**Background**

We sell farm equipment from a catalogue to smallholders, orchards, agricultural colleges and small spraying contractors. They treat terraces, wet paddies and plots too small for a tractor, and now do it with a knapsack. They need a battery spraying quadcopter that one person can carry, set up and wash down. We expect to build 200 a year. We have a machine shop with printing and assembly, and regular suppliers for castings, forgings, mouldings, sheet metal, composites, rubber, extrusions, electronics and finishing.

**Goals**

- Carry 5 L of spray liquid at a take-off mass of 15 kg at most.
- Fly for 10 minutes on one battery, starting with a full tank.
- Apply at least 12 L/ha at 4 m/s over a 3 m swath.
- Pack into 800 x 750 x 500 mm for a car boot, and set up without tools. Packed arms must not swing when the craft is carried on its side.

**Constraints**

- It takes our existing battery: 22.2 V, 16 Ah, 195 x 75 x 65 mm, with a QS8 plug.
- It takes standard flat-fan tips under 11/16 inch nozzle caps.
- Electronics must survive spray, fertiliser, dust and a daily rinse, in air up to 40 °C.
- A full-tank landing at 1.5 m/s must not bend the main frame. Parts that bend first must be replaceable with hand tools.
- Spray parts that touch the crop must give way and return.
- Parts and labour should cost no more than €1,900 without battery, and all tooling no more than €25,000.

The designer's answer:

## What 15 kg asks of four rotors

At take-off each rotor carries 15 x 9.81 / 4 = 37 N. Control and gusts need more, so I size the structure for 66 N a rotor. That is 1.8 times hover, which is modest but enough for slow, level passes.

The battery holds 22.2 x 16 = 355 Wh, and this settles the propeller. A 594 mm two-blade propeller needs about 1.0 N m at 3,600 rpm in hover, or 377 W at the shaft, and the whole craft draws about 1,900 W. Hover power rises as the diameter falls, so a 457 mm propeller would need about 1.3 times as much. Ten minutes at full weight would then take more than the battery holds. The large propellers stay, and the closest pair of discs still has 780 - 594 = 186 mm between tips.

The motor turns the propeller directly. Its 6215-class windings give 0.028 N m/A, so hover takes 36 A against 43 A continuous. The 1.8 N m at full lift takes 64 A against a 72 A peak. The continuous rating needs air through the coils. Two holes under each motor let air in and water out, and twelve channels under the bell throw it outward. A closed motor would keep spray out but would lose that rating.

## Liquid low, arms rooted ahead of it

A plain 5 L box on the tank's 245 x 126 mm footprint would stand about 180 mm high, with its liquid centred above the propellers. Instead the tank has shoulders on two rails and a sump hanging between them. The liquid's centre drops to about 240 mm above the ground, below the arms. It lies about 40 mm behind the rotor centre, so emptying 5 kg changes the pitching moment by 2 N m. That moves only 2.2 N from one rotor pair to the other.

The sump occupies the middle, so all four arms are clamped between two plates ahead of it. The front arms run 33° ahead of the cross axis and the rear arms 61° behind it. Equal arms in an even X would need a longer plate frame built round the tank. The price is a longer rear arm: 66 N x 0.600 m = 40 N m at its outer clamp. A 30 x 28 mm tube has a section modulus of 639 mm³, so it sees 62 MPa there, against a yield of about 240 MPa for 6061-T6. At the edges of the hinge bolt's holes, 28 N m makes about 3 x 43 = 130 MPa.

Carbon tube would save about 0.2 kg on the 1.9 m used, and carbon plates about as much again. The €1,900 aim spoke for aluminium: 6061 tube, and 7075 plates of 3 and 2 mm with pockets in the lower one. I pay for that in mass.

## Folding without tools or loose arms

The front arms fold back 120° on pins that lean 15°, which also lowers them. The rear arms then swing 144° forward outside them. A screwed collar would lock a tube joint too, but it collects grit and can be left half tight. I use two milled halves on a 6 mm stainless pin, with a sprung hook opposite. The hook's eccentric face pulls the joint shut and takes up wear.

A rear hinge holds 66 x 0.392 = 26 N m of lift. The fork's two lugs are centred 27 mm apart, so each carries about 960 N. Each bends at its root, 7 mm from the pin, where 10.7 x 9 mm sees 39 MPa from lift and 1,800 x 7 / 144 = 87 MPa from the fold's disc springs, 126 of about 240 MPa. The pin is tighter: 960 N at 4.6 mm on 21.2 mm³ makes 208 MPa where it leaves the tongue, if the latch takes no share, and the springs' pull adds 64 MPa. Since 303 stainless yields at about 240 MPa, the pin is 17-4PH aged to 1,000 MPa. The joint still needs a load test.

A rear arm with the craft on its side pulls with an estimated 3.4 N m. Disc springs press two fibre washers with 1.8 kN, and the locknut is set to 4.5 N m after bedding in. Washers keyed to the pin keep that torque off the nut.

## Landing, and a nozzle in the crop

If the gear stops a 1.5 m/s descent in 20 mm, the ground pushes with 15 x (56 + 9.8) = 990 N on average, and a springy stop peaks at about twice that. The rails are 20 x 20 x 1.5 mm tube, with sleeves wherever a bolt passes right through. They are weakest at the 12 mm access holes for the tank's bolts. A straight landing stresses the rails more than the legs, and both are bolted on. The legs are flat tubes on bolted sockets, with TPU feet astride the skids.

The nozzles hang under the rear pods, outside the landing gear. A rigid rod would pass a crop strike into the pod, so each acetal rod hangs on an EPDM root. Two 110-015 tips pass 2 x 0.59 = 1.18 L/min at 3 bar. At 4 m/s over 3 m that gives 1.18 / 0.072 = 16 L/ha.

## Keeping chemicals out of the bay

The flight controller, distribution board and receiver stand over the lower plate under one ASA canopy. A foam gasket, a rubber seal at each arm and grommets round the leads close the bay. Each speed controller is potted and lies in its pod over a finned lid, close to its motor.

Motor leads run inside the tubes. The XT60 plug is 18 mm across its corners and passes the 21.6 mm bush in each hinge, and a loose twist gives the slack for folding. The two battery leads run together under the left rail, while the compass stands on a mast on the right, so their fields largely cancel there. Hoses stay outside, where leaks show: tank, flow meter, pump, tee, then along the rear arms.

## Making 200 a year with the tooling budget in mind

- The tank is rotomoulded HDPE. A blow mould would take too much of the €25,000 for 200 tanks. The wall is therefore an even 2.6 mm, with generous radii.
- The canopy is sheet drawn into a hollow tool, so its sides have 4° of draft.
- Blades need two injection tools, one per hand. They are PA6-GF30 round a bronze bush, and paired by moment.
- Hinges, pod bodies and leg sockets are milled; bells and motor bases are turned. None needs a tool of its own.
- Pod caps and lids start as extruded sections, because their shape is nearly constant.
- Carrier sides and battery cradle are cut and folded sheet. Camera parts and hose guides are printed PA12.

Windings, magnets, bearings, speed controllers, pump, radio, antenna, radar and spray fittings are bought.

## Order of building and service

Clamps, spacers and board go on the lower plate, then rails, battery cradle, landing gear, camera and pump carrier. Each arm is finished with its motor and hinge, then slid into its clamps. The upper plate closes them, and plugs, tray and flight controller follow through its window. Canopy, tank, antenna mast and nozzles come next. Propellers and battery go on last. Four screws and six nuts free the canopy, and four screws open a pod.

## Check against the brief

The model below still lacks a lighter frame, an arming key, flight limits and a failure stop, and all four hold up its release.

- **5 L at 15 kg: missed.** The tank holds about 5.3 L. The dry budget is 9.9 kg, but aluminium brings my estimate to 11.0 kg, about 0.5 kg of it in leads and hoses. That leaves 4.0 L at 15 kg. The arm tubes and plates must become carbon, insulated from the aluminium they would corrode, but 11.0 - 0.4 = 10.6 kg still leaves only 4.4 L. Another 0.6 kg has to be found, and I would look first at the landing gear's 0.8 kg. A built craft has to be weighed, and the carbon's price and its hold in the clamps checked.
- **10 minutes: met by calculation.** At 1,900 W throughout, it takes 14.3 Ah of 16. Spraying takes about 11 Ah, because the craft gets lighter.
- **12 L/ha: met,** at 16 L/ha with 3 bar at the tips; 12 L/ha needs only 1.6 of the pump's 3.5 bar. The evenness of the 3 m swath is to be tested.
- **Packed size: met,** within 710 x 660 x 440 mm.
- **No tools: met,** since latches, blades, straps and battery plug work by hand. **No swinging arms: met by calculation.** The 4.5 N m of friction holds the arm's 3.4 N m at rest, but a jolt above 1.3 g would overcome it, and carrying brings such jolts. So each leg carries a hook-and-loop strap, wound round it in flight. The front legs' straps tie down the folded rear arms, and the rear legs' straps hook round the front arms behind their motors. A 5 g jolt pulls a rear arm's strap with (5 x 3.4 - 4.5) / 0.25 = 50 N. A front arm is shorter and weighs in with 2.5 N m at most, but its strap pulls at a slant: (5 x 2.5 - 4.5) / 0.13 = 62 N. An overlap of 100 mm holds about 140 N at 0.07 N/mm².
- **Battery and nozzle caps: met.** The cradle is 200 mm wide inside for the 195 mm pack, its socket is a QS8, and the nozzle bodies have 11/16-16 threads.
- **Spray, rinsing and 40 °C: to be tested.** The windings are open to air and spray, and hover uses 36 of their 43 A. Their temperature in 40 °C air has to be worked out before release.
- **Landing at 1.5 m/s: to be tested.** If anything bends, I expect it to be the rails, at their access holes. They unbolt, but they carry tank and battery, so their stress at the peak load must be worked out first, and their wall thickened if they would bend.
- **Crop contact: to be tested.**
- **€1,900 and €25,000: not costed.** The rotomoulded tank and the formed canopy serve them; carbon works against them. An estimate of labour and quotes for the parts and every tool, those for feet, caps, lamps and rubber included, must settle both before release.

Two hazards remain. Four rotors leave no reserve if one fails, and 15 kg then falls. The flight controller must therefore keep the craft below 5 m and 4 m/s, and stop all rotors within 0.5 s of a failure; neither function is in the model yet. In those 0.5 s the other three can push an empty craft, once it is down to the 10.0 kg that 5 L allows, with 3 x 66 / 10.0 = 20 m/s². At the worst angle, 45°, it covers 3.8 m in that time and leaves at 11.0 m/s for a fall of 1.3 s: 3.8 + 11.0 x 1.3 = 18 m. The field boundary is set at least 22 m from anyone, the pilot included, which leaves 4 m for wind and position error. The stop has to be tested. The battery plug is the only isolator; the radio stops the motors. A sealed arming key must hold the speed controllers off while hands are near the blades, and for a set time after it goes in; if it comes loose in flight, the rotors must keep turning. The circuit that does this, the key's place and its lead into the bay have to be worked out.

design.py (build123d, millimetres) builds the pieces and their assembly, and ends with product, the parts list, where each made piece names the folder of its shop programs. Part 1 of 5:

FILE: design.py
"""Folding quadcopter crop sprayer, 5 L: plate frame, four direct-drive rotors, two pressure nozzles."""

import functools
from math import acos, atan2, cos, degrees, hypot, radians, sin, sqrt, tan

from build123d import *


SIDES = (-1, 1)
CENTRE = [(0, 0)]
CLEAR = {3: 3.4, 4: 4.5, 5: 5.5}  # ISO 273 medium
PITCH = {3: 0.5, 4: 0.7, 5: 0.8, 8: 1.25}
SINK_D = 6.8  # countersink for ISO 10642 M3
LEAD = 0.5  # lead-in chamfer

# Levels of the frame
ARM_Z = 280
PLATE_T, UPPER_T = 3, 2
CLAMP_W, CLAMP_H, CLAMP_T = 49, 36, 8
DECK_Z = ARM_Z - CLAMP_H / 2
BELLY_Z = DECK_Z - PLATE_T
ROOF_Z = DECK_Z + CLAMP_H + UPPER_T

# Arms. Lengths along an arm run from the motor's axis inward.
FRONT = dict(motor=(410, -445), heading=-33, hinge=292, clamps=(380, 425), lean=15, fold=120, pin_side=1, rotor=36, stow=20)
REAR = dict(motor=(390, 445), heading=61, hinge=392, clamps=(600, 645), lean=0, fold=144, pin_side=-1, rotor=-48, stow=0)
TUBE_D, TUBE_WALL = 30, 1
TUBE_START, TUBE_PAST = 41.5, 7
CLAMP_BORE, CLAMP_SLIT, CLAMP_SCREW_Y, CLAMP_THREAD = 30.05, 2.5, 20, 8

# Fold hinge: X along the arm from the joint's face, the pin on +Y, the latch on -Y
SLEEVE_D, SLEEVE_FLATS, SLEEVE_END, SLEEVE_BORE = 35, 34, 48, 30.1
BLOCK_W, BLOCK_L, BLOCK_CHAMFER = 36, 11, 4
HINGE_WAY = 24
TWIST_R, TWIST_STEP, TWIST_CORNERS = 13, 20, (8, 12)  # the harness's slack in a front and a rear arm tube
HINGE_BOLT_X, HINGE_BOLT_HOLE, HINGE_BOLT = 28, 5.1, (5, 33.5)  # a sleeve bolt: only its smooth barrel crosses the cable way
PIN_Y, PIN_D, PIN_HEAD = 25, 6, (9, 1.5)
PIN_PLAY, PIN_GRIP = 0.03, 0.03  # the pin turns in the fork's lugs and is pressed into the tongue
# A locknut sets the fold's friction. It presses two packs of three disc springs, in series, by 0.4 of their 0.6 mm: 1.8 kN, or 18 MPa on two fibre washers.
# Once these have bedded in, it is set to 4.5 N m, against the 3.4 N m of a rear arm's weight with the craft on its side. Steel washers that turn with the pin spread the load.
FIBRE_WASHER, THRUST_WASHER = (6.2, 13, 0.8), (6.2, 13, 1.5)  # bore, outside and thickness
DISC_SPRING, DISC_PACK, DISC_SQUEEZE = (6.2, 12.5, 0.7, 0.3), 3, 0.2  # DIN 2093 A 12.5: bore, outside, thickness, cone; each pack is pressed so far
PIN_FLATS, KEY_PLAY, PIN_THREAD, PIN_PAST_NUT = 4.6, 0.15, 11, 8.3
FIBRE_Z = BLOCK_W / 2 + FIBRE_WASHER[2]
PIN_TOP = FIBRE_Z + THRUST_WASHER[2]
PACK_H = DISC_PACK * DISC_SPRING[2] + DISC_SPRING[3] - DISC_SQUEEZE
PIN_NUT_Z = -PIN_TOP - 2 * PACK_H - THRUST_WASHER[2]
PIN_END, PIN_SHOULDER = PIN_NUT_Z - PIN_PAST_NUT, LEAD - FIBRE_Z
LUG_R, LUG_FLAT, FORK_GAP, TONGUE_T = 6.5, 2.3, 18, 17.8
HEEL = (3.5, 7)
# The halves meet only on a land beside the latch, 36 mm and more from the pin, so a grain or a proud face there opens the latch side by 1.4 times its size at most.
STOP_LAND, STOP_RELIEF = -11, 0.3
LATCH_X, LATCH_Y, LATCH_PIN, LATCH_T, LATCH_GAP, LATCH_LUGS, LATCH_SWING = 5.5, -24, 4, 10, 10.4, 20, 25
LATCH_TAIL, LATCH_BACK, LATCH_HOLE, LATCH_BOSS = 36, 13.5, 4.03, 4.8
THUMB_PAD, THUMB_RIBS, THUMB_RIB_R = 5, (-33, -26.5), 2.2
# The hook's face is an eccentric, a wedge that locks itself from a friction of 0.1 on. It draws the lands together with 100 N and sets itself:
# it stays past the catch pin's centre with the joint 0.38 mm open, and takes up 0.26 mm of wear.
HOOK_CAM, HOOK_TIP, HOOK_THROAT = 1.5, 3.3, 4.6
LATCH_HEEL, LATCH_OVERRUN = (1.5, 4.6), 10  # with the arm folded, the heel stops the latch so many degrees past shut
PIN_PRESS = 0.02  # holes are reamed so much under size, and the m6 dowels are 0.01 over
BUSH_PLAY, TUBE_PLUG = 0.1, (28.3, 8, 1)
ARM_LEADS = [(4.4, -2.4, 3.2), (4.4, 2.4, 3.2), (2, 0, -4)]  # minus, plus and signal: diameter and place in the tube's plug
# 4.9 N/mm: 29 N when shut and 18 N on the heel. The tail starts at 11 N, plus the wedge's friction, and lets go at 21 N, after 15 mm.
SPRING_D, SPRING_WIRE, SPRING_COILS, SPRING_FREE, SPRING_SEAT, SPRING_ARM = 8, 1.1, 8, 25.5, 8.2, 13
SPRING_FOOT, SPRING_LENGTH, SPRING_LAND = 16.5, 19.5, 3
SPRING_FLOOR = SPRING_FOOT + SPRING_LENGTH + LATCH_Y

# Motor pod: the origin is where the motor's axis meets the tube's, X outward
POD_R, POD_PLATE = 34, (5, 9)
POD_BACK, POD_END, POD_W, POD_FLOOR = 39, 33, 47, -11
POD_ROOM, POD_LEDGE = (-30, 26, 42), (35, 2)  # the room narrows to this width at this height
POD_WAY, POD_WAY_Z = (21, 12), -2  # the harness's XT60 passes before the split grommet goes in
POD_LEADS = (-2.4, 2.4, 6.6)  # across the grommet
POD_CORNER = 2.6
NECK_END, NECK_W, NECK_R, NECK_SPLIT = 86, 34.6, 17.3, 0.5
EAR_W, EAR_L, EAR_TOP, EAR_BOTTOM = 47, 18, 4.5, -7.5
EAR_SCREWS = [(x, y) for x in (-73, -81) for y in (-20.3, 20.3)]
POD_SET_X, CAP_END, CAP_CROWN = -58, -42, (8, 18.3)
FIN_TOP, FIN_ROOT, FIN_IN, FIN_GAP = 13.5, 8.5, 14, 3
FIN_GAPS = [-45.5 - 5.2 * k for k in range(8)]
LID_T, LID_FIN, LID_PAD, LID_PAD_T = 3, (2, 4), 36, 4
LID_FINS = [-28.5 + 5.75 * k for k in range(10)]
LID_THREAD, NOSE_THREAD = 6, 9
LID_SCREWS = [(x, y) for x in (-34.5, 29.5) for y in (-19.5, 19.5)]
MOTOR_SCREWS = [(x, y) for x in (-10, 10) for y in (-27.5, 27.5)]
# The stator's plug has three 4 mm contacts in line. A slot in the motor's base clocks it, and its shoulder bears on the base.
PHASE_AT, PHASE_CONTACT, PHASE_POLES = (20.5, 4), 4, (-7.5, 0, 7.5)
PHASE_SEAT, PHASE_BODY, PHASE_WAY, PHASE_TONGUE = (22, 8), (25, 9.5), (26, 10.5), (22, 6.8, 8)
PHASE_Z, PHASE_LEAD_IN = POD_LEDGE[1] + 0.3, 0.8
LAMP_WAY, LAMP_WAY_AT = 10, (-8.5, -0.5)
AIR_WAYS, AIR_WAY_D = [(0, -27.3), (0, 27.3)], 7  # under the windings: air goes in and water drains out
# The speed controller is pushed onto that plug with the lid off, and finds its own place, with 0.7 mm or more to each wall, until it seats on the room's ledges.
# The lid then holds it there through a soft pad, which passes its heat to the fins.
GAP_PAD = (36, 36, 1)  # as fitted
ESC, ESC_X, LAMP_PLUG = (39, 39, POD_LEDGE[1] - POD_FLOOR - GAP_PAD[2]), 5.8, (-13, -6.7)
NOSE_R, NOSE_W, NOSE_Z, NOSE_SEAT, NOSE_WALL, NOSE_TAPER = 47, 45, (-12.5, 8), 43, 2, (1, 0.4)
NOSE_SCREWS, NOSE_GRIP = [(-17, -2), (17, -2)], 2.5
LENS_W, LENS_H, LENS_Z, LENS_R, LENS_FLANGE, LENS_WALL = 21, 10, -3.5, 49, 1.5, 1.6
LAMP_BOARD = (24, 13, 1.6)

# Motor, 6215 class, on two 6900 bearings in their sealed 2RS form
BEARING = (10, 22, 6)
PILOT_SEAT = 26.05
BASE_D, BASE_T, BASE_PILOT, BASE_STEP = 66, 4, (26, 2.5), 32
STATOR_D, STATOR_BORE, STATOR_Z = 62, 28, (18, 33)
BEARING_Z = (POD_PLATE[1], STATOR_Z[1] - BEARING[2])
RING_D, RING_BORE, RING_Z = 68, 62.8, (14, 35.5)
BELL_D, BELL_TOP, BELL_FLAT, BELL_EDGE = 69, 41, 40, 38.5
BELL_UNDER = 36.5
FAN_WAYS, FAN_WAY_W, FAN_WAY_R, FAN_WAY_TOP = 12, 6, (19, 39), 37.5  # under the bell's top; they draw about 1 L/s through the stator in hover
STATOR_SLOTS = (24, 1.6, 22)  # gaps between the coils: count, width and inner radius
TRIM_SCREWS, TRIM_SEAT = [(0, -28), (0, 28)], (7.5, 39.6)
SHAFT_HEAD, SHAFT_PRESS, SEAT_PLAY = (14, 1.5), 0.03, 0.02
JOURNAL_PLAY = 0.02  # the shaft slides through both bearings by hand, and retaining compound sets under the wave washer's preload
SHAFT_RELIEF = (9.6, 1.1)  # run-out for the grinding wheel
CIRCLIP, CIRCLIP_GROOVE = (9.6, 13, 1), 1.1  # DIN 471 10 x 1

# Propeller: Z from the top of the bell
BLADE_PIVOT, BLADE_PIN, BLADE_ROOT_R, BLADE_ROOT_T, BLADE_SWING = 24, (6, 18), 9.5, 7, 92
BLADE_BUSH = (6.05, 10, BLADE_ROOT_T)  # moulded into the root's eye, whose sides carry 1.7 kN with 27 MPa at 6,000 rpm
BLADE_RIB = [(5, 8), (29, 1.5)]  # from the eye out along the blade's back: place and half width
BLADE_CORE, BLADE_CORE_Z = [(7.5, 5), (26, 1.5)], 0.3  # the pocket under the rib
# Blades are weighed on their pins and paired within 20 g mm of their 4,390. Putty in the lighter one's pocket, about 40 g mm a gram and 1.5 g at most, brings the pair within 4 g mm (G6.3).
# Washers under the bell's two screws trim across the blades.
BLADE_PAIRING, BLADE_MATCH, PUTTY_T = 20, 4, 0.8  # the putty is drawn at a middle fill
HUB_W, HUB_T, HUB_FOOT, HUB_BLOCK = 15, 6, (19, 29, 3), 28.4
HUB_LIGHTENING, HUB_PILOT = 11, (14.05, 2)
HUB_SCREWS = [(x, y) for x in (-5, 5) for y in (-11, 11)]
BRIDGE_SCREWS = [(-11, 0), (11, 0)]
BRIDGE_W, BRIDGE_T, BRIDGE_SEAT, BRIDGE_HOLE = 14, 4, 3, 6.05
SHIM = (6.2, 17, 0.8)
WAVE_GAP, WAVE_FREE = 0.6, 0.8  # wave washers stand 1.2 high when free, and are drawn flat
BLADE_Z = HUB_T + SHIM[2] + BLADE_ROOT_T / 2
BRIDGE_Z = HUB_T + 2 * SHIM[2] + BLADE_ROOT_T + WAVE_GAP
CONING = 0.01
# From the pivot: place, leading edge, trailing edge, pitch angle, thickness, thickness at the edges, camber in %
BLADE_ROWS = [(9, 9.5, -9.5, 0, 5, 5, 0), (18, 12.5, -18, 9, 4.5, 2.8, 1), (29, 15, -25, 17, 4.3, 1.4, 3), (44, 15.5, -28.5, 20, 4.2, 0.9, 4),
              (68, 16, -29, 20, 4, 0.9, 4), (105, 15.5, -26.5, 15, 3.6, 0.9, 4), (150, 14, -22.5, 11, 3, 0.9, 4), (195, 13, -18, 9, 2.5, 0.9, 4),
              (232, 11.5, -14, 8, 2.1, 0.9, 4), (263, 10.5, -10.5, 7, 1.7, 0.9, 3), (268, 9.5, -9.5, 7, 1.5, 0.9, 2),
              (271.5, 7.5, -7.5, 7, 1.4, 0.9, 1), (273, 4.5, -4.5, 7, 1.2, 0.9, 0)]
BLADE_KNOTS = [0, 0.08, 0.19, 0.34, 0.52, 0.76, 1]
BLADE_RUNS = [(0, 3), (3, 9), (9, 10), (10, 11), (11, 12)]  # root, span and the steps of the tip

# Canopy: Z from its rim. Its plan at the shoulder, from the nose round the right side to the notch.
CANOPY_T, CANOPY_DRAFT, SHOULDER_Z, CANOPY_TOP = 1.9, 4, 40, 82
CANOPY_PLAN = [(39, -283), (73, -274), (93, -264), (123, -214), (119, -140), (139, -48), (127, -26), (92, -32), (56, -43), (45.5, -64), (45.5, -110), (39, -118)]
WAIST = 4
CANOPY_DECK = [(0, -270, 50), (100, -270, 50), (0, -45, 59)]
RIDGE = [(36, -232, 51.5), (92, -34, 76)]
WING_FOOT = (132, -52, 59)
BAND_SLOPES = (66, 66, 56, 48)
SCOOP_TOP, SCOOP_FLANK = (28.5, -269, 50), 55  # the sunk facet in the middle of the nose
WAIST_BAND = (46, 50)
NOTCH_BEVEL = (52, 52)
CANOPY_RIM, TRIM_R = 1.7, 6.5
MOUTH, WING_BREAK = 1.8, 0.8
LIP = [(54, -280), (54, -312), (91, -292), (97, -266)]
CANOPY_SCREWS = [(s * x, y) for s in SIDES for x, y in ((128, -165), (129.5, -118))]
LIP_STUDS, LIP_STUD = [(s * 80, -286) for s in SIDES], (12, 10)  # bonded under the lips: plate and thread
GASKET_T, CANOPY_SPACER = 2, (3.2, 5, 1.4)  # spacers let the screws squeeze the foam by 30 %
CANOPY_Z = DECK_Z + CANOPY_SPACER[2]
GATE_SEAL, GATE_BORE, GATE_SQUEEZE, GATE_L = (6.5, 37.9, 2 * (ARM_Z - CANOPY_Z)), 28.8, 0.2, 70
ARM_GATE = (GATE_SEAL[1] - 2 * GATE_SQUEEZE, GATE_SEAL[2] - GATE_SQUEEZE)
BOOT = (33, 10)  # the collar of a front gate's seal
MAST_CABLE_GATE, MAST_GROMMET_X = (-100, 12, 8), (122, 130)

LOWER_PLAN = [(54, -287.5), (54, -312), (91, -292), (98, -270), (122, -256), (129, -218), (134, -172), (135, -112), (138, -82), (158, -72), (158, -30), (150, -22)]
UPPER_INSET = 5.5
UPPER_WINDOW = [(30, -260), (30, -216), (76, -170), (76, -131), (60, -131), (45, -146)]  # plugs, tray and board come out through it
# Pockets in the lower plate's underside, clear of the clamps and rails; and a window under the tank's nose
POCKET_DEEP, POCKET_R, NOSE_WINDOW = 1.8, 6, ((-34, 34), (-106, -44))
SIDE_POCKETS = [((30, 46), (-205, -120)), ((71, 91), (-212, -138)), ((42, 60), (-100, -36))]
POCKETS = [((-32, 32), (-262, -230)), ((-15, 15), (-198, -148)), *SIDE_POCKETS, *(((-x1, -x0), y) for (x0, x1), y in SIDE_POCKETS)]
SPACERS = [(s * x, y) for s in SIDES for x, y in ((30, -270), (98, -165), (68, -60))]
POST_D, POST_THREAD = 6, 8
BOARD, BOARD_CORNER, BOARD_Y, BOARD_LIFT = (100, 76, 1.6), 4, -166, 5
BOARD_SCREWS = [(x, BOARD_Y + y) for x in (-23, 23) for y in (-33, 12)]
# Sockets by place and angle: minus lies toward a socket's -X, at its cut corners. Each is turned so that its two leads run off without crossing.
MOTOR_SOCKETS = [(s * x, BOARD_Y + y, s * angle) for x, y, angle in ((40, -8, 0), (43, 9, 90)) for s in SIDES]
XT60, XT30 = (16, 8, 16, 12), (10.4, 5.4, 10, 10)  # length, width, and the heights of socket and plug when mated
SIGNAL_PLUG, SIGNAL_TONGUE, COAX_PLUG, PLUG_PRESS = (8, 4.2, 3), (6.8, 3.2, 4), (3.5, 5), 0.04
SMALL_SOCKETS = [(x, BOARD_Y - 31, angle) for x, angle in ((-9, 0), (9, 180))]  # power module and pump
BATTERY_PADS = [(x, BOARD_Y + 29) for x in (-8, 8)]  # minus and plus
LEAD_HOLE, XT60_PINS, XT30_PINS = 4.5, (4.5, 7.2), (2.7, 5)  # holes and pitches
FUSE_BEHIND, FUSE_PITCH, FUSE_SLOT = 12, 8, (3.5, 2)  # a MINI blade fuse stands behind each small socket's plus pin
POST_L = 14
TRAY, TRAY_Y = (56, 56, 2), -176  # it ends at its four posts
TRAY_NOTCH = (34, 13)  # round the XT30 plugs
TRAY_Z = DECK_Z + BOARD_LIFT + BOARD[2] + POST_L
CONTROLLER, CONTROLLER_Y, DAMPER_T = (40, 42, 13), -169, 3
CONTROLLER_PORTS = {"meter": (-14, -15.5, 0), "pump": (-4.7, -15.5, 0), "receiver": (4.7, -15.5, 0), "radar": (14, -15.5, 0), "supply": (-15, 3, 90), "antenna": (15, 3, 90),
                    "front left": (-15, -6.5, 90), "front right": (15, -6.5, 90), "rear left": (-15, 12.5, 90), "rear right": (15, 12.5, 90)}
RECEIVER, RECEIVER_Y = (50, 36, 12), -246
RECEIVER_PORTS = {"camera": (-14, 9, 0), "controller": (0, 9, 0), "radar": (11, 9, 0), "supply": (-14, -4, 0), "video": (0, -4, 0)}
COAX_PORTS = [(s * 21, 14) for s in SIDES]
POWER_MODULE, POWER_MODULE_AT = (30, 50, 11), (-77, -163)
TAPE_T = 1
MAIN_WAYS, MAIN_WAY_D = BATTERY_PADS, 10
BELLY_WAYS, BELLY_WAY_D = [(x, -214) for x in (-14, 14)], 20
BELLY_LEADS, BELLY_LEAD_R, BELLY_LEAD_D = 5, 4.6, 2.6  # each lead has a bore of its own in the grommet

# Rails, landing gear and battery
RAIL, RAIL_WALL, RAIL_X, RAIL_Y = 20, 1.5, 112, (-252, 233)
RAIL_Z, RAIL_ACCESS = BELLY_Z - RAIL, 12
RAIL_SLEEVE, RAIL_SLEEVE_HOLE = (7, RAIL - RAIL_WALL), 7.1
# Both battery leads, 8 AWG in braided sleeves, run one above the other under the left rail, away from the compass, so that their fields cancel.
LEAD_D, LEAD_BEND, LEAD_SLEEVE, LEAD_PITCH = 6.4, 3.2, (6.8, 7.8), 8
LEAD_X, LEAD_Z, LEAD_TIES = 7.5 - RAIL_X, RAIL_Z - LEAD_PITCH / 2, (1, 33, 66)
RAIL_BOLTS = (-190, -140, -62)
GEAR_Y, LEG_X, LEG_SPAN = -9.5, 119, 450
SPLAY, RAKE, TWIST = 15, 15, 16
LEG_BOLTS = [GEAR_Y + e * (LEG_SPAN / 2 + 5) + k * 5.5 for e in SIDES for k in SIDES]
LEG, LEG_WALL, LEG_EDGE, LEG_L = (38, 10), 1, 2, 200
SOCKET, PLUG_L, PLUG_PLAY, PLUG_SCREWS, SOCKET_THREAD = (39, 26, 16), 26, 0.2, (7, 19), 11
FOOT_WALL, FOOT_GRIP, FOOT_PLAY, FOOT_SCREW, FOOT_CURL = 2.2, 20, 0.3, 12, 28
FOOT_ROWS = [(0, 0, 0), (22, 0.5, 0.8), (44, 3, 4.5), (66, 8, 8), (88, 15, 9)]  # angle round the curl, narrower by, thinner by
PAD, PAD_Y, PAD_EDGE = (32, 48, 31), -261, (8, 5)
SADDLE_NOSE, KNEE_CORE = 4, (30, [(-3.5, 0), (4, 0), (4, -14), (-1.5, -7.5)])
SKID_D, SKID_WALL, SKID_X, SKID_Z, SKID_GRIP, SKID_SCREW = 20, 1, 156, 18, 30, 11
SKID_L = 2 * (GEAR_Y - PAD_Y - PAD[1] / 2 + SKID_GRIP)
BATTERY, BATTERY_Y, BATTERY_Z, BATTERY_PAD = (195, 75, 65), 155.5, 214, 2  # 6S 16 Ah pack
SHEET_T, SHEET_R, WINDOW_R, CLINCH_HOLE = 1.5, 1.5, 6, 4.2
CRADLE_WINDOWS, TAB_REACH = [(80, 22, 48), (4, 56, 48)], 2
CRADLE_W, CRADLE_BOLTS, CRADLE_TAB = 203, (BATTERY_Y - 26, BATTERY_Y + 26), (60, 31)
STRAP_X, STRAP = 55, (20, 1.5)
ARM_STRAP_Z, ARM_STRAP = -55, (20, 10)  # 800 mm of strap wound round a leg: width and thickness
QS8_CUTOUT, QS8_SCREWS, QS8_DROP, QS8_POLES = (33, 16), 22, 18, 17  # QS8 panel socket
FUSE, FUSE_AT, FUSE_LUG = (56, 22, 20), (-57.5, 5), 5  # holder for a MIDI fuse
FUSE_STUDS, STUD = [(FUSE_AT[0] + x, FUSE_AT[1] - 17) for x in (-20, 20)], (3, 12)

# Tank: Z from the deck
TANK_WALL = 2.6
TANK, TANK_Y, TANK_CORNER, TANK_EDGE = (245, 126, 76), 45, 20, (12, 4)
TANK_NOSE = (80, -72)
SUMP, SUMP_TAPER, SUMP_EDGE, TANK_BLEND = (196, 104, 142), 24, 8, 3
HUMP_BASE, HUMP_TOP, HUMP_H = (190, 112), (58, 52), 22
NECK_Y, NECK_D, NECK_L, NECK_BORE, NECK_EDGE = 78, 34.4, 17, 29, 0.5
# Both necks have two turns of a moulded trapezoidal thread, 37 x 4. Its ridge and the caps' groove: diameter and width at the crest
NECK_PITCH, NECK_TURNS, NECK_START, FLANK = 4, 2, 3, 15
NECK_RIDGE, CAP_GROOVE, CAP_BORE, CAP_RELIEF = (37, 1), (37.6, 1.3), 35, 6
HANDLE_W, HANDLE_T = 20, 16
HANDLE_PATH = [(-54, 62), (-28, 109), (42, 115), (42, 80)]
TANK_BOLTS = [(s * RAIL_X, y) for s in SIDES for y in (12, 78)]
TANK_SLOT, TANK_WASHER = (9, 6), (5.3, 10, 1)  # slots across the rails take the moulding's scatter: 4 mm each way on its 224, and 1 on its 66
INSERT, INSERT_FLANGE, INSERT_THREAD = (6.5, 10.5), 13, 9  # heat-set into blind sockets, so the wall is whole
CAP_D, CAP_H, CAP_T = 44, 16, 3
CAP_DISH, CAP_DISH_Z = 22, CAP_T - 0.8  # the filler cap's top is sunk round its vent
VENT_HOLE, OUTLET_HOLE = 5, 13.25  # the outlet takes a G1/4 elbow
CAP_SEAL, ELBOW_SEAL = (38, NECK_BORE, 2), (19, 13, 1.2)  # outside, bore and fitted thickness
SQUEEZE = 0.2  # of every flat seal and of the rubber root's flange
ELBOW_PORT = (24, 11.5)
FILLER_Z = DECK_Z + TANK[2] + HUMP_H + NECK_L
OUTLET_Z = DECK_Z - SUMP[2] - SUMP_TAPER - NECK_L

# Carrier under the nose, with the pump
CARRIER_W, CARRIER_Y, CARRIER_H, CARRIER_FLANGE = 130, (-290, -115), 86, 16
CARRIER_MID = (sum(CARRIER_Y) / 2, BELLY_Z - CARRIER_H / 2)
CARRIER_SCREWS = [(s * 56, y) for s in SIDES for y in (-275, -160)]
CARRIER_WINDOW = (-231, 46, 66)
FLOOR_Z, FLOOR_T, FLOOR_END = BELLY_Z - CARRIER_H, 2, -78
STAR, STAR_R, STAR_SLOT = (34, -262), (7, 20), 3.5
FLOOR_HOLES = [(x, -284) for x in (-40, -26, 0, 26, 40)]
PUMP_Y, PUMP_H, PUMP_PORT = -228, 28, 38
PUMP_SCREWS = [(x, PUMP_Y + y) for x in (-29, 29) for y in (22, 52)]
RADAR, RADAR_Y, RADAR_WAY, RADAR_WAY_D = (56, 56, 15), -136, (18, -115), 7
RADAR_SCREWS = [(x, RADAR_Y + y) for x in (-33, 33) for y in (-18, 18)]
METER_Y, METER_SCREWS, METER_STAND = -152, 21, 13
TEE_Y, TEE_LUG, TEE_WAY_D = -98, 14, 18
AERIAL_Y, BLEED = -270, (-279, 27)

# Camera: the origin on its tilt axis
TILT_AT, TILT_RANGE, TILT_R = (0, -296, 256), 90, 8
CAMERA, CAMERA_BACK, CAMERA_WALL = (103, 34, 30), 7, 2.5
CAMERA_CROWN = (62, 50, 5)
LAMP_X, LAMP_D, EYE_D = 33.5, 16, 15
CAMERA_SCREWS = 17
CAMERA_WAY, CAMERA_WAY_D = (25, -5), 7.5
KNUCKLE_W, EAR_T = 24, 4
TILT_PAD = (12, 4.3, 0.8)  # a rubber disc that the wave washer presses with 120 N: about 0.5 N m
BRACKET_SCREWS = [(x, -274) for x in (-10, 10)]

# Antenna mast and hose guides
# On its brace the mast's first modes lie at 75 to 78 Hz, between the rotors' 49 to 60 Hz in hover and twice that. The rod is bonded at both ends.
MAST_AT, MAST_D, MAST_FOOT, MAST_GRIP = (149, RAIL_BOLTS[-1]), 8, (16, 42), 22
MAST_BORE, MAST_THREAD, DISH_SET_Z = MAST_D + 0.1, 11, -9
BRACE_W, BRACE_PAD, BRACE_TONGUE, BRACE_GAP = 12, 5, 4, 2
# The compass keeps its heading: a dowel clocks the foot, both set screws enter the mast, and the antenna fits its dish one way round.
MAST_DOWEL, MAST_DOWEL_Y, MAST_DOWEL_DEEP, MAST_DOWEL_HOLE = (2.5, 8), 5.3, 5.5, 2.6
MAST_DIMPLE, PUCK_SCREWS, PUCK_THREAD = (3.1, 1.5), [(0, -12), (0, 15)], 6
DISH, DISH_HUB = (40, 2), (14, 14)
PUCK, PUCK_Z, PUCK_SEAM = (64, 16), 422, (44, 1.5)
GUIDE_AT, GUIDE_REACH, GUIDE_DROP, GUIDE_EYE = (149, -37), 18, 9, 8

# Nozzles: Z down from the finned lid
ROOT_FLANGE, ROOT_D, ROOT_L, ROOT_SCREW_Y = (35, 5), (20, 18), 44, 13
ROOT_SLEEVE = (4.5, ROOT_FLANGE[1] * (1 - SQUEEZE))
ROD_D, ROD_BORE, ROD_SPIGOT, ROD_HEAD, ROD_L, ROD_THREAD = 14, 6.8, (12, 20), (18, 22), 116, (12, 13)
ROD_PORT, ROD_RELIEF, PORT_FACE = 13, (10.4, 2), (13, 7.5)
ROD_PLUG, ROD_BALL, ROD_BARB = 19, 8, (13.5, 5)
ROD_CLAMP, ROD_CLAMP_Z = (17.5, 0.6, 7), 3  # an ear clamp closes the root under the rod's barb: bore, band and width
FITTING_SEAL, NOZZLE_SEAL = (9, 6, 0.8), (10.8, 6.5, 1.2)
NOZZLE_L, VALVE_Z = 52, 32
CAP_THREAD = (17.46, 1.588)  # 11/16-16 UN, the usual nozzle cap
HOSE_D, SUCTION_D, BLEED_D = 6, 10, 4
PUSH_IN = (17, 12)  # outside and depth of a push-in port for 10 mm hose
ARM_TIE_X, ROOT_TIE_X, TIE_ROLL, TIE = -230, -45.8, 40, (4, 1)
HOSE_BY_PIN = (PIN_Y + 11, -22)  # it passes under a rear hinge outside the locknut, where the fold slackens it
LEG_LOOP = 24  # from the leg's axis to the hose


UP = (Align.CENTER, Align.CENTER, Align.MIN)
DOWN = (Align.CENTER, Align.CENTER, Align.MAX)


def level(z, down=False):
    """The horizontal plane at z, facing up or down; its X is the piece's either way, its Y only when it faces up."""
    return Plane((0, 0, z), (1, 0, 0), (0, 0, -1 if down else 1))


def holes(face, spots, d, depth, mode=Mode.SUBTRACT):
    """Round holes that go in from a plane."""
    with Locations(face), Locations(*spots):
        Cylinder(d / 2, depth, align=DOWN, mode=mode)


def tapped(face, spots, d, depth):
    """Blind tapped holes: the thread, and the core hole three pitches deeper."""
    holes(face, spots, d, depth)
    holes(face, spots, d - PITCH[d], depth + 3 * PITCH[d])


def chamfered(face, spots, d, size=LEAD):
    """Lead-in chamfers or countersinks on holes of diameter d."""
    with Locations(face), Locations(*spots):
        Cone(d / 2, d / 2 + size, size, align=DOWN, mode=Mode.SUBTRACT)


def turned(profile, on=Plane.XY, mode=Mode.ADD):
    """Revolves (radius, height) points about the plane's normal."""
    with BuildSketch(Plane(on.origin, on.x_dir, -on.y_dir)) as section:
        Polygon(*profile, align=None)
    revolve(section.sketch, Axis(on.origin, on.z_dir), mode=mode)


def slab(x, y, z, r=0, mode=Mode.ADD):
    """A block between the given limits, with upright edges of radius r."""
    with BuildSketch(level(z[0])) as plan, Locations((sum(x) / 2, sum(y) / 2)):
        RectangleRounded(x[1] - x[0], y[1] - y[0], r) if r else Rectangle(x[1] - x[0], y[1] - y[0])
    extrude(plan.sketch, z[1] - z[0], mode=mode)


def span(size, middle=0):
    return middle - size / 2, middle + size / 2


def both(half):
    """A symmetric outline from its right half."""
    return [*half, *((-x, y) for x, y in reversed(half))]


def turn(point, angle):
    a = radians(angle)
    return point[0] * cos(a) - point[1] * sin(a), point[0] * sin(a) + point[1] * cos(a)


def tangent(point, r, way):
    """Where a line from the point touches the circle r about the origin; way 1 is anticlockwise from the point."""
    return turn((r, 0), degrees(atan2(point[1], point[0]) + way * acos(r / hypot(*point))))


def inset(outline, by):
    """An anticlockwise outline with every side moved inward."""
    moved = []
    for a, b, c in zip([outline[-1], *outline], outline, [*outline[1:], outline[0]]):
        m, n = (Vector(p[1] - q[1], q[0] - p[0]).normalized() for p, q in ((a, b), (b, c)))
        moved.append(tuple(Vector(b) + (m + n) * by / (1 + m.dot(n)))[:2])
    return moved


def along(arm, length, across=0):
    """The plan point of a right-hand arm that lies so far inward of its motor."""
    x, y = turn((-length, across), arm["heading"])
    return arm["motor"][0] + x, arm["motor"][1] + y


def clamp_spots(across, inner_only=False):
    return [(s * x, y) for arm in (FRONT, REAR) for s in SIDES for length in arm["clamps"][1 if inner_only else 0:] for x, y in (along(arm, length, a) for a in across)]


# ---------------------------------------------------------------- frame


def sunk_spots():
    return [*clamp_spots(span(2 * CLAMP_SCREW_Y)), *SPACERS, *BOARD_SCREWS]


def make_lower_plate():
    with BuildPart() as plate:
        with BuildSketch() as plan:
            Polygon(*both(LOWER_PLAN), align=None)
            fillet(plan.vertices(), 3)
        extrude(amount=PLATE_T)
        top, sunk = level(PLATE_T), sunk_spots()
        holes(top, [*sunk, *CANOPY_SCREWS, *LIP_STUDS, *CARRIER_SCREWS, *BRACKET_SCREWS], CLEAR[3], PLATE_T)
        chamfered(level(0, down=True), [(x, -y) for x, y in sunk], CLEAR[3], (SINK_D - CLEAR[3]) / 2)
        bolts = [(s * RAIL_X, y) for s in SIDES for y in (*RAIL_BOLTS, *LEG_BOLTS[:2])]
        holes(top, [*bolts, *((s * GUIDE_AT[0], GUIDE_AT[1]) for s in SIDES)], CLEAR[4], PLATE_T)
        holes(top, [MAST_AT], CLEAR[5], PLATE_T)
        holes(top, MAIN_WAYS, MAIN_WAY_D, PLATE_T)
        holes(top, BELLY_WAYS, BELLY_WAY_D, PLATE_T)
        holes(top, [(MAST_AT[0], MAST_AT[1] + MAST_DOWEL_Y)], MAST_DOWEL_HOLE, PLATE_T)
        slab(*NOSE_WINDOW, (0, PLATE_T), POCKET_R, Mode.SUBTRACT)
        for x, y in POCKETS:
            slab(x, y, (0, POCKET_DEEP), POCKET_R, Mode.SUBTRACT)
    return plate.part


def canopy_plan(by, on=Plane.XY):
    """The canopy's plan, moved inward, with an arc at each waist."""
    points = inset(both(CANOPY_PLAN), by)
    waists = (WAIST, len(points) - 1 - WAIST)
    with BuildSketch(on) as plan:
        with BuildLine():
            Polyline(*points[waists[1] + 1:], *points[:waists[0]])
            Polyline(*points[waists[0] + 1:waists[1]])
            for k in waists:
                ThreePointArc(*points[k - 1:k + 2])
        make_face()
    return plan.sketch


def make_upper_plate():
    with BuildPart() as plate:
        with BuildSketch() as plan:
            add(canopy_plan(UPPER_INSET))
            Polygon(*both(UPPER_WINDOW), align=None, mode=Mode.SUBTRACT)
            fillet(plan.vertices(), 4)
        extrude(amount=UPPER_T)
        holes(level(UPPER_T), [*clamp_spots(span(2 * CLAMP_SCREW_Y)), *clamp_spots([0], inner_only=True), *SPACERS], CLEAR[3], UPPER_T)
    return plate.part


def make_root_clamp():
    """A slit collar between the plates; the upper plate's long screw draws it shut."""
    with BuildPart() as clamp:
        with BuildSketch(Plane.YZ):
            RectangleRounded(CLAMP_W, CLAMP_H, 1)
            Circle(CLAMP_BORE / 2, mode=Mode.SUBTRACT)
            Rectangle(CLAMP_W, CLAMP_SLIT, align=(Align.MIN, Align.CENTER), mode=Mode.SUBTRACT)
        extrude(amount=CLAMP_T / 2, both=True)
        chamfered(Plane.YZ.offset(CLAMP_T / 2), CENTRE, CLAMP_BORE)
        top, bottom = level(CLAMP_H / 2), level(-CLAMP_H / 2, down=True)
        tapped(top, [(0, -CLAMP_SCREW_Y)], 3, CLAMP_THREAD)
        tapped(bottom, [(0, CLAMP_SCREW_Y)], 3, CLAMP_THREAD)
        holes(top, [(0, CLAMP_SCREW_Y)], CLEAR[3], CLAMP_H / 2)
        holes(bottom, [(0, -CLAMP_SCREW_Y)], 3, CLAMP_H / 2)
        holes(top, CENTRE, 3, CLAMP_H / 2)
    return clamp.part


def post_profile(length, d=POST_D):
    r = d / 2
    return [(0, 0), (r - 0.3, 0), (r, 0.3), (r, length - 0.3), (r - 0.3, length), (0, length)]


def make_spacer():
    with BuildPart() as spacer:
        turned(post_profile(CLAMP_H))
        for end in (level(CLAMP_H), level(0, down=True)):
            tapped(end, CENTRE, 3, POST_THREAD)
    return spacer.part


def make_tray_post():
    with BuildPart() as post:
        turned(post_profile(POST_L))
        holes(level(POST_L), CENTRE, 3, POST_L)
    return post.part


def poles(socket, pitch):
    """A board socket's minus and plus pin; the board's nets and the harness's leads both go by it."""
    x, y, angle = socket
    return [(x + u, y + v) for u, v in (turn((pin, 0), angle) for pin in span(pitch))]


def make_distribution_board():
    with BuildPart() as board:
        slab(span(BOARD[0]), span(BOARD[1]), (0, BOARD[2]), BOARD_CORNER)
        top = Plane((0, -BOARD_Y, BOARD[2]))
        holes(top, BOARD_SCREWS, 3.2, BOARD[2])
        holes(top, BATTERY_PADS, LEAD_HOLE, BOARD[2])
        for sockets, (d, pitch) in ((MOTOR_SOCKETS, XT60_PINS), (SMALL_SOCKETS, XT30_PINS)):
            holes(top, [pin for socket in sockets for pin in poles(socket, pitch)], d, BOARD[2])
        fuses = [poles(socket, XT30_PINS[1])[1] for socket in SMALL_SOCKETS]
        with BuildSketch(top), Locations(*((x, v) for x, y in fuses for v in span(FUSE_PITCH, y + FUSE_BEHIND))):
            SlotOverall(*FUSE_SLOT, rotation=90)
        extrude(amount=-BOARD[2], mode=Mode.SUBTRACT)
    return board.part


def make_avionics_tray():
    with BuildPart() as tray:
        slab(span(TRAY[0]), span(TRAY[1], TRAY_Y), (0, TRAY[2]), 5)
        slab(span(TRAY_NOTCH[0]), span(2 * TRAY_NOTCH[1], TRAY_Y - TRAY[1] / 2), (0, TRAY[2]), 4, Mode.SUBTRACT)
        holes(level(TRAY[2]), BOARD_SCREWS, CLEAR[3], TRAY[2])
    return tray.part


def rail_holes():
    """Place and diameter of the holes in a rail's top, and in its underside. Through-bolts have a sleeve that drops in from above; the tank's bolts bear inside, under the slots."""
    through = sorted((*RAIL_BOLTS, *LEG_BOLTS, *CRADLE_BOLTS))
    return [(y, RAIL_SLEEVE_HOLE) for y in through], [*((y, CLEAR[4]) for y in through), *((y, RAIL_ACCESS) for _, y in TANK_BOLTS[:2])]


def make_rail():
    with BuildPart() as rail:
        with BuildSketch(Plane.XZ.offset(-RAIL_Y[1])):
            Rectangle(RAIL, RAIL)
            Rectangle(RAIL - 2 * RAIL_WALL, RAIL - 2 * RAIL_WALL, mode=Mode.SUBTRACT)
        extrude(amount=RAIL_Y[1] - RAIL_Y[0])
        for z, row in zip((RAIL / 2, 0), rail_holes()):
            for y, d in row:
                holes(level(z), [(0, y)], d, RAIL / 2)
        with BuildSketch(), Locations(*((0, y) for _, y in TANK_BOLTS[:2])):
            SlotOverall(*TANK_SLOT)
        extrude(amount=RAIL / 2, mode=Mode.SUBTRACT)
    return rail.part


def make_rail_sleeve():
    """It stands on the rail's lower wall, so that a bolt clamps through solid metal."""
    with BuildPart() as sleeve:
        turned(post_profile(RAIL_SLEEVE[1], RAIL_SLEEVE[0]))
        holes(level(RAIL_SLEEVE[1]), CENTRE, CLEAR[4], RAIL_SLEEVE[1])
    return sleeve.part


def canopy_form(wall=0):
    """The canopy as a solid, or with wall the room inside it."""
    lean = tan(radians(CANOPY_DRAFT))

    def facet(a, b, c):
        normal = (Vector(b) - Vector(a)).cross(Vector(c) - Vector(a))
        return Plane(a, z_dir=normal if normal.Z > 0 else -normal).offset(-wall)

    def bevel(a, b, z, slope):
        inward = Vector(a[1] - b[1], b[0] - a[0]).normalized()
        return facet((*a, z), (*b, z), Vector(*a, z) + inward + Vector(0, 0, tan(radians(slope))))

    def left(point):
        return (-point[0], *point[1:])

    with BuildPart() as wedge:
        slab(span(400), (-400, 0), (-5, CANOPY_TOP + 20))
        for plane in (facet(*RIDGE, left(RIDGE[0])), facet(*RIDGE, WING_FOOT), facet(*map(left, RIDGE), left(WING_FOOT))):
            split(bisect_by=plane, keep=Keep.BOTTOM)
    with BuildPart() as roof:
        slab(span(400), (-400, 0), (-5, CANOPY_TOP + 20))
        split(bisect_by=facet(*CANOPY_DECK), keep=Keep.BOTTOM)
        add(wedge.part)
    with BuildPart() as notch:
        x = CANOPY_PLAN[-2][0]
        slab(span(400), (-400, 0), (NOTCH_BEVEL[0] - 5, CANOPY_TOP + 20))
        rim = [(x, 0), *CANOPY_PLAN[-2:], *map(left, CANOPY_PLAN[:-3:-1]), (-x, 0)]
        for a, b, slope in zip(rim, rim[1:], (NOTCH_BEVEL[1], 60, 70, 60, NOTCH_BEVEL[1])):
            split(bisect_by=bevel(a, b, NOTCH_BEVEL[0] - 4, slope), keep=Keep.TOP)
    with BuildPart() as scoop:
        slab(span(200), (-320, -240), (SHOULDER_Z - 20, CANOPY_TOP))
        corner = (*CANOPY_PLAN[0], SHOULDER_Z)
        flank = Vector(corner) + Vector(1, 0, tan(radians(SCOOP_FLANK)))
        for points in ((corner, left(corner), SCOOP_TOP), (corner, tuple(flank), SCOOP_TOP), map(left, (corner, tuple(flank), SCOOP_TOP))):
            split(bisect_by=facet(*points), keep=Keep.TOP)
    with BuildPart() as form:
        loft([canopy_plan(wall + (z - SHOULDER_Z) * lean, level(z)) for z in (0, CANOPY_TOP)], ruled=True)
        add(roof.part, mode=Mode.INTERSECT)
        add(notch.part, mode=Mode.SUBTRACT)
        nose = [left(CANOPY_PLAN[0]), *CANOPY_PLAN[:WAIST]]
        for k, (a, b, slope) in enumerate(zip(nose, nose[1:], BAND_SLOPES)):
            for p, q in [(a, b), (left(b), left(a))][:2 if k else 1]:
                split(bisect_by=bevel(p, q, SHOULDER_Z, slope), keep=Keep.BOTTOM)
        add(scoop.part, mode=Mode.SUBTRACT)
        waist = Edge.make_three_point_arc(*CANOPY_PLAN[WAIST - 1:WAIST + 2])
        (z, slope), r, centre = WAIST_BAND, waist.radius + wall / sin(radians(WAIST_BAND[1])), waist.arc_center
        for s in SIDES:
            with Locations(Pos(s * centre.X, centre.Y, z - 10) * Rot(0, 0, 90 - 90 * s)):
                Cone(r - 10 / tan(radians(slope)), r + 30 / tan(radians(slope)), 40, align=UP, mode=Mode.SUBTRACT)
    return form.part


def canopy_trim():
    """The outline that the canopy's flange is cut to: a narrow rim, two lips beside the camera and four screw tabs."""
    with BuildSketch() as trim:
        add(canopy_plan(-SHOULDER_Z * tan(radians(CANOPY_DRAFT)) - CANOPY_RIM))
        for s in SIDES:
            Polygon(*[(s * x, y) for x, y in LIP][::s], align=None)
        for x, y in CANOPY_SCREWS:
            s = 1 if x > 0 else -1
            Polygon(*[(x + s * u, y + v) for u, v in ((-9, -22), (4.5, -5), (4.5, 5), (-9, 22))][::s], align=None)
        for way in (1, -1):
            offset(amount=way * TRIM_R)  # the router leaves round inside corners
    return trim.sketch


def canopy_gates():
    """Where the arms and the antenna's cable pass the canopy's wall: middle, heading, width and height."""
    gates = [(along(arm, arm["clamps"][0] - GATE_L / 2), arm["heading"], *ARM_GATE) for arm in (FRONT, REAR)]
    gates = [((s * x, y), heading if s > 0 else 180 - heading, w, h) for (x, y), heading, w, h in gates for s in SIDES]
    return [*gates, ((CANOPY_PLAN[WAIST + 1][0] - 10, MAST_CABLE_GATE[0]), 0, *MAST_CABLE_GATE[1:])]


def make_canopy():
    """Drawn into a hollow tool, so the outside is crisp and the inside rounds off at the mouth."""
    wall = CANOPY_T - SHOULDER_Z * tan(radians(CANOPY_DRAFT))
    with BuildPart() as room:
        add(canopy_form(CANOPY_T))
        for edge in room.edges().filter_by(lambda e: e.center().Y > CANOPY_PLAN[-4][1] and e.center().Z > WING_FOOT[2] and abs((e @ 1 - e @ 0).X) > 20):
            with Locations(Plane(edge @ 0.5, edge % 0, (edge % 0).cross(Vector(0, 1, 1)).cross(edge % 0)).offset(-WING_BREAK)):
                Box(edge.length + 6, 10, 5, align=UP, mode=Mode.SUBTRACT)  # breaks a wing's rear edge
        loft([canopy_plan(wall - MOUTH, level(0)), canopy_plan(wall + MOUTH / 4, level(1.2 * MOUTH))], ruled=True)
    with BuildPart() as canopy:
        add(canopy_form())
        extrude(canopy_trim(), CANOPY_T)
        add(room.part, mode=Mode.SUBTRACT)
        for (x, y), heading, w, h in canopy_gates():
            with Locations(Pos(x, y) * Rot(0, 0, heading)):
                Box(GATE_L, w, h, align=UP, mode=Mode.SUBTRACT)
        holes(level(CANOPY_T), CANOPY_SCREWS, CLEAR[3], CANOPY_T)
    return canopy.part


def gasket_plan():
    """A closed ring under the canopy's rim, tabs and lips; it widens round the front legs' bolts."""
    bolts = [(s * RAIL_X, y) for s in SIDES for y in LEG_BOLTS[:2]]
    with BuildSketch() as plan:
        add(canopy_trim())
        add(canopy_plan(0), mode=Mode.SUBTRACT)
        with Locations(*bolts):
            Circle(8)
            Circle(3.9, mode=Mode.SUBTRACT)
        Polygon(*both(LOWER_PLAN), align=None, mode=Mode.INTERSECT)
        for spots, d in ((CANOPY_SCREWS, CANOPY_SPACER[1]), (LIP_STUDS, LIP_STUD[0] + 1)):
            with Locations(*spots):
                Circle(d / 2, mode=Mode.SUBTRACT)
    return plan.sketch


def make_canopy_gasket():
    with BuildPart() as gasket:
        extrude(gasket_plan(), GASKET_T)
    return gasket.part

def gate_line(arm):
    """The outer face of a gate's seal in plan, from side to side: X outward along the arm from its outer clamp."""
    wall = inset(both(CANOPY_PLAN), -SHOULDER_Z * tan(radians(CANOPY_DRAFT)) - 2 * GATE_SQUEEZE)
    x0, y0 = along(arm, arm["clamps"][0])
    line = [turn((x - x0, y - y0), -arm["heading"]) for x, y in (wall[WAIST - 2:WAIST] if arm is FRONT else wall[WAIST + 1:WAIST + 4])]
    ends = [(a[0] + (b[0] - a[0]) * (y - a[1]) / (b[1] - a[1]), y) for (a, b), y in zip((line[:2], line[-2:]), span(GATE_SEAL[1]))]
    return [ends[0], *line[1:-1], ends[1]]


def gate_form(arm, depth):
    """A gate's seal without its bore, reaching so far in from its outer face."""
    line = gate_line(arm)
    with BuildPart() as form:
        with BuildSketch():
            Polygon(*line, *((x - depth, y) for x, y in reversed(line)), align=None)
        extrude(amount=GATE_SEAL[2] / 2, both=True)
        if arm is FRONT:
            holes(Plane.YZ.offset((line[0][0] + line[-1][0]) / 2 + BOOT[1]), CENTRE, BOOT[0], BOOT[1] + 2, Mode.ADD)
    return form.part


def gate_seal(arm):
    """It sits on the root tube and fills the canopy's gate; turned over, it fits the left arm."""
    with BuildPart() as seal:
        add(gate_form(arm, GATE_SEAL[0]))
        holes(Plane.YZ.offset(GATE_L), CENTRE, GATE_BORE, GATE_L)
    return seal.part


def make_front_gate_seal():
    return gate_seal(FRONT)


def make_rear_gate_seal():
    return gate_seal(REAR)


def tank_mouths():
    """The ends of the filler's and the outlet's neck, facing outward."""
    return [Plane((0, NECK_Y, FILLER_Z - DECK_Z)), Plane((0, TANK_Y, OUTLET_Z - DECK_Z), (1, 0, 0), (0, 0, -1))]


def thread_turns(crest, root, top, count, on=Plane.XY, mode=Mode.ADD):
    """Turns of a right-hand trapezoidal ridge, from its crest in to the diameter root; the last ends on +X at the height top."""
    (d, wide), low = crest, top - count * NECK_PITCH
    half = wide / 2 + (d - root) / 2 * tan(radians(FLANK))
    with BuildPart(mode=Mode.PRIVATE) as ridge:
        with BuildSketch(Plane.XZ):
            Polygon((root / 2, -half), (d / 2, -wide / 2), (d / 2, wide / 2), (root / 2, half), align=None)
        sweep(path=Edge.make_helix(NECK_PITCH, NECK_PITCH, d / 2), is_frenet=True)
    for k in range(count):
        with Locations(on.offset(low + k * NECK_PITCH)):
            add(ridge.part, mode=mode)


def tank_form(wall=0):
    """The tank as a solid, or with wall the room inside it."""
    (w, d, h), (top_r, under_r) = TANK, TANK_EDGE
    with BuildPart() as shoulders:
        with BuildSketch(level(wall)) as plan:
            front, nose = TANK_Y - d / 2 + wall, TANK_NOSE[0] / 2 - wall
            Polygon(*both([(nose, TANK_NOSE[1] + wall), (nose, front), (w / 2 - wall, front), (w / 2 - wall, front + d - 2 * wall)]), align=None)
            fillet([v for v in plan.vertices().group_by(Axis.Y)[1] if abs(v.X) < nose + 1], 10 + wall)
            fillet(plan.vertices().group_by(Axis.Y)[0], top_r + 2 - wall)
            fillet([v for v in plan.vertices() if abs(v.X) > w / 2 - wall - 0.01], TANK_CORNER - wall)
        extrude(amount=h - 2 * wall)
        fillet(shoulders.edges().group_by(Axis.Z)[-1], top_r - wall)
        fillet(shoulders.edges().group_by(Axis.Z)[0], under_r - wall)
    with BuildPart() as sump:
        upright = (SUMP[0] - 2 * wall, SUMP[1] - 2 * wall)
        for (a, b), z in ((upright, h / 2), (upright, 0.75 * wall - SUMP[2]), ((HUMP_TOP[0] - wall / 2, HUMP_TOP[1] - wall), wall - SUMP[2] - SUMP_TAPER)):
            with BuildSketch(level(z)), Locations((0, TANK_Y)):
                RectangleRounded(a, b, TANK_CORNER - wall)
        loft(ruled=True)
        fillet([e for e in sump.edges() if abs(e.center().Z + SUMP[2]) < wall + 0.01], SUMP_EDGE - wall)
    with BuildPart() as hump:
        back = TANK_Y + d / 2 - 3
        for (a, b), z in ((HUMP_BASE, h - 6), (HUMP_TOP, h + HUMP_H)):
            with BuildSketch(level(z - wall)), Locations((0, back - b / 2 - wall / 4)):
                RectangleRounded(a - wall / 2, b - 1.5 * wall, TANK_CORNER - 1.2 * wall)
        loft(ruled=True)
    with BuildPart() as handle:
        with BuildLine(Plane.YZ) as path:
            FilletPolyline(*HANDLE_PATH, radius=HANDLE_T * 0.9)
        with BuildSketch(Plane(path.line @ 0, (1, 0, 0), path.line % 0)):
            RectangleRounded(HANDLE_W - 2 * wall, HANDLE_T - 2 * wall, 6 - wall)
        sweep(path=path.line)
    with BuildPart() as socket:
        Cylinder(INSERT[0] / 2 + wall, INSERT[1] + 1 + wall, align=UP)
        fillet(socket.edges().group_by(Axis.Z)[-1], 1 + wall)
        if wall:  # the melt fills the corner round its foot
            Cone(INSERT[0] / 2 + 2 * wall + 1, INSERT[0] / 2 + wall, wall + 1, align=UP)
    with BuildPart() as form:
        add([shoulders.part, hump.part])
        for limb in (sump, handle):
            add(limb.part)
            fillet(form.edges(Select.NEW), TANK_BLEND + wall)
        r, edge = NECK_D / 2 - wall, NECK_EDGE
        for mouth in tank_mouths():
            turned([(0, -wall), (r - edge, -wall), (r, -wall - edge), (r, -NECK_L - 2 * TANK_WALL), (0, -NECK_L - 2 * TANK_WALL)], mouth)
            fillet(form.edges(Select.NEW), edge + wall)
            if not wall:
                thread_turns(NECK_RIDGE, NECK_D - 1, -NECK_START, NECK_TURNS, mouth)
        with Locations(*TANK_BOLTS):
            add(socket.part, mode=Mode.SUBTRACT)
    return form.part


def make_tank():
    """One moulding with its handle, both threaded necks and four blind sockets; only the necks' ends are opened."""
    with BuildPart() as tank:
        add(tank_form())
        add(tank_form(TANK_WALL), mode=Mode.SUBTRACT)
        for mouth in tank_mouths():
            holes(mouth, CENTRE, NECK_BORE, 2 * TANK_WALL)
    return tank.part


def blade_section(row):
    """Points of one blade section from the leading to the trailing edge: on the camber line, and half the thickness there."""
    x, lead, trail, pitch, thick, land, camber = row
    chord, points = lead - trail, []
    for u in (0, 0.04, 0.14, 0.3, 0.5, 0.75, 1):
        y = lead - u * chord
        z = y * tan(radians(pitch)) + camber / 100 * chord * 4 * u * (1 - u) + CONING * (x - BLADE_ROWS[0][0])
        points.append((Vector(x, y, z), Vector(0, 0, (land + (thick - land) * 2.6 * sqrt(u) * (1 - u)) / 2)))
    return points


def blade_wedge(half):
    with BuildSketch() as plan:
        Polygon(*((x, -y) for x, y in half), *reversed(half), align=None)
        fillet(plan.vertices(), 1.2)
    return plan.sketch


def blade_boss():
    """The root's eye, and the rib that leads it into the blade."""
    with BuildPart() as boss:
        Cylinder(BLADE_ROOT_R, BLADE_ROOT_T)
        extrude(level(1) * blade_wedge(BLADE_RIB), BLADE_ROOT_T / 2 - 1)
    return boss.part


def blade_core():
    with BuildPart() as core:
        extrude(level(BLADE_CORE_Z) * blade_wedge(BLADE_CORE), -BLADE_ROOT_T, taper=-2)
    return core.part


@functools.cache
def make_blade_ccw():
    with BuildPart() as blade:
        with BuildSketch():
            Circle(BLADE_ROOT_R)
            Rectangle(BLADE_ROWS[0][0], 2 * BLADE_ROOT_R, align=(Align.MIN, Align.CENTER))
            split(bisect_by=Plane.YZ.offset(BLADE_ROWS[0][0]), keep=Keep.BOTTOM)
        extrude(amount=BLADE_ROWS[0][4] / 2, both=True)
        sections = []
        for row in BLADE_ROWS:
            back, face = ([mid + half * way for mid, half in blade_section(row)] for way in (1, -1))
            sections.append(Face(Wire([Edge.make_spline(back, parameters=BLADE_KNOTS), Edge.make_line(back[-1], face[-1]),
                                       Edge.make_spline(face, parameters=BLADE_KNOTS), Edge.make_line(face[0], back[0])])))
        for first, last in BLADE_RUNS:
            loft(sections[first:last + 1])
        add(blade_boss())
        add(blade_core(), mode=Mode.SUBTRACT)
        holes(level(BLADE_ROOT_T), CENTRE, BLADE_BUSH[1], 2 * BLADE_ROOT_T)
    return blade.part


def make_blade_cw():
    with BuildPart() as blade:
        add(mirror(make_blade_ccw(), Plane.XZ, mode=Mode.PRIVATE))
    return blade.part


# ---------------------------------------------------------------- arms


def tube_length(arm, root):
    return arm["clamps"][1] + TUBE_PAST - arm["hinge"] - BLOCK_L if root else arm["hinge"] - BLOCK_L - TUBE_START


def tube_holes(arm, root):
    """Place from the hinge end and diameter of the bolt hole and the locating hole, which lies at the inner clamp, where the tube isn't bent."""
    locating = arm["clamps"][1] - arm["hinge"] if root else arm["hinge"] + POD_SET_X
    return [(HINGE_BOLT_X - BLOCK_L, HINGE_BOLT_HOLE), (locating - BLOCK_L, 3.2)]


def tube(arm, root):
    """A locating hole stands to each side by the hinge's lean, so that one tube serves left and right."""
    with BuildPart() as part:
        with BuildSketch(Plane.YZ):
            Circle(TUBE_D / 2)
            Circle(TUBE_D / 2 - TUBE_WALL, mode=Mode.SUBTRACT)
        extrude(amount=tube_length(arm, root))
        (x, d), (locating, small) = tube_holes(arm, root)
        holes(level(TUBE_D / 2), [(x, 0)], d, TUBE_D)
        for roll in {arm["lean"], -arm["lean"]}:
            holes(Plane(Rot(roll, 0, 0) * Pos(0, 0, TUBE_D / 2)), [(locating, 0)], small, TUBE_D / 2)
    return part.part


def make_front_root_tube():
    return tube(FRONT, True)


def make_rear_root_tube():
    return tube(REAR, True)


def make_front_arm_tube():
    return tube(FRONT, False)


def make_rear_arm_tube():
    return tube(REAR, False)


def pin_hole(way):
    return PIN_D + PIN_PLAY if way < 0 else PIN_D - PIN_GRIP
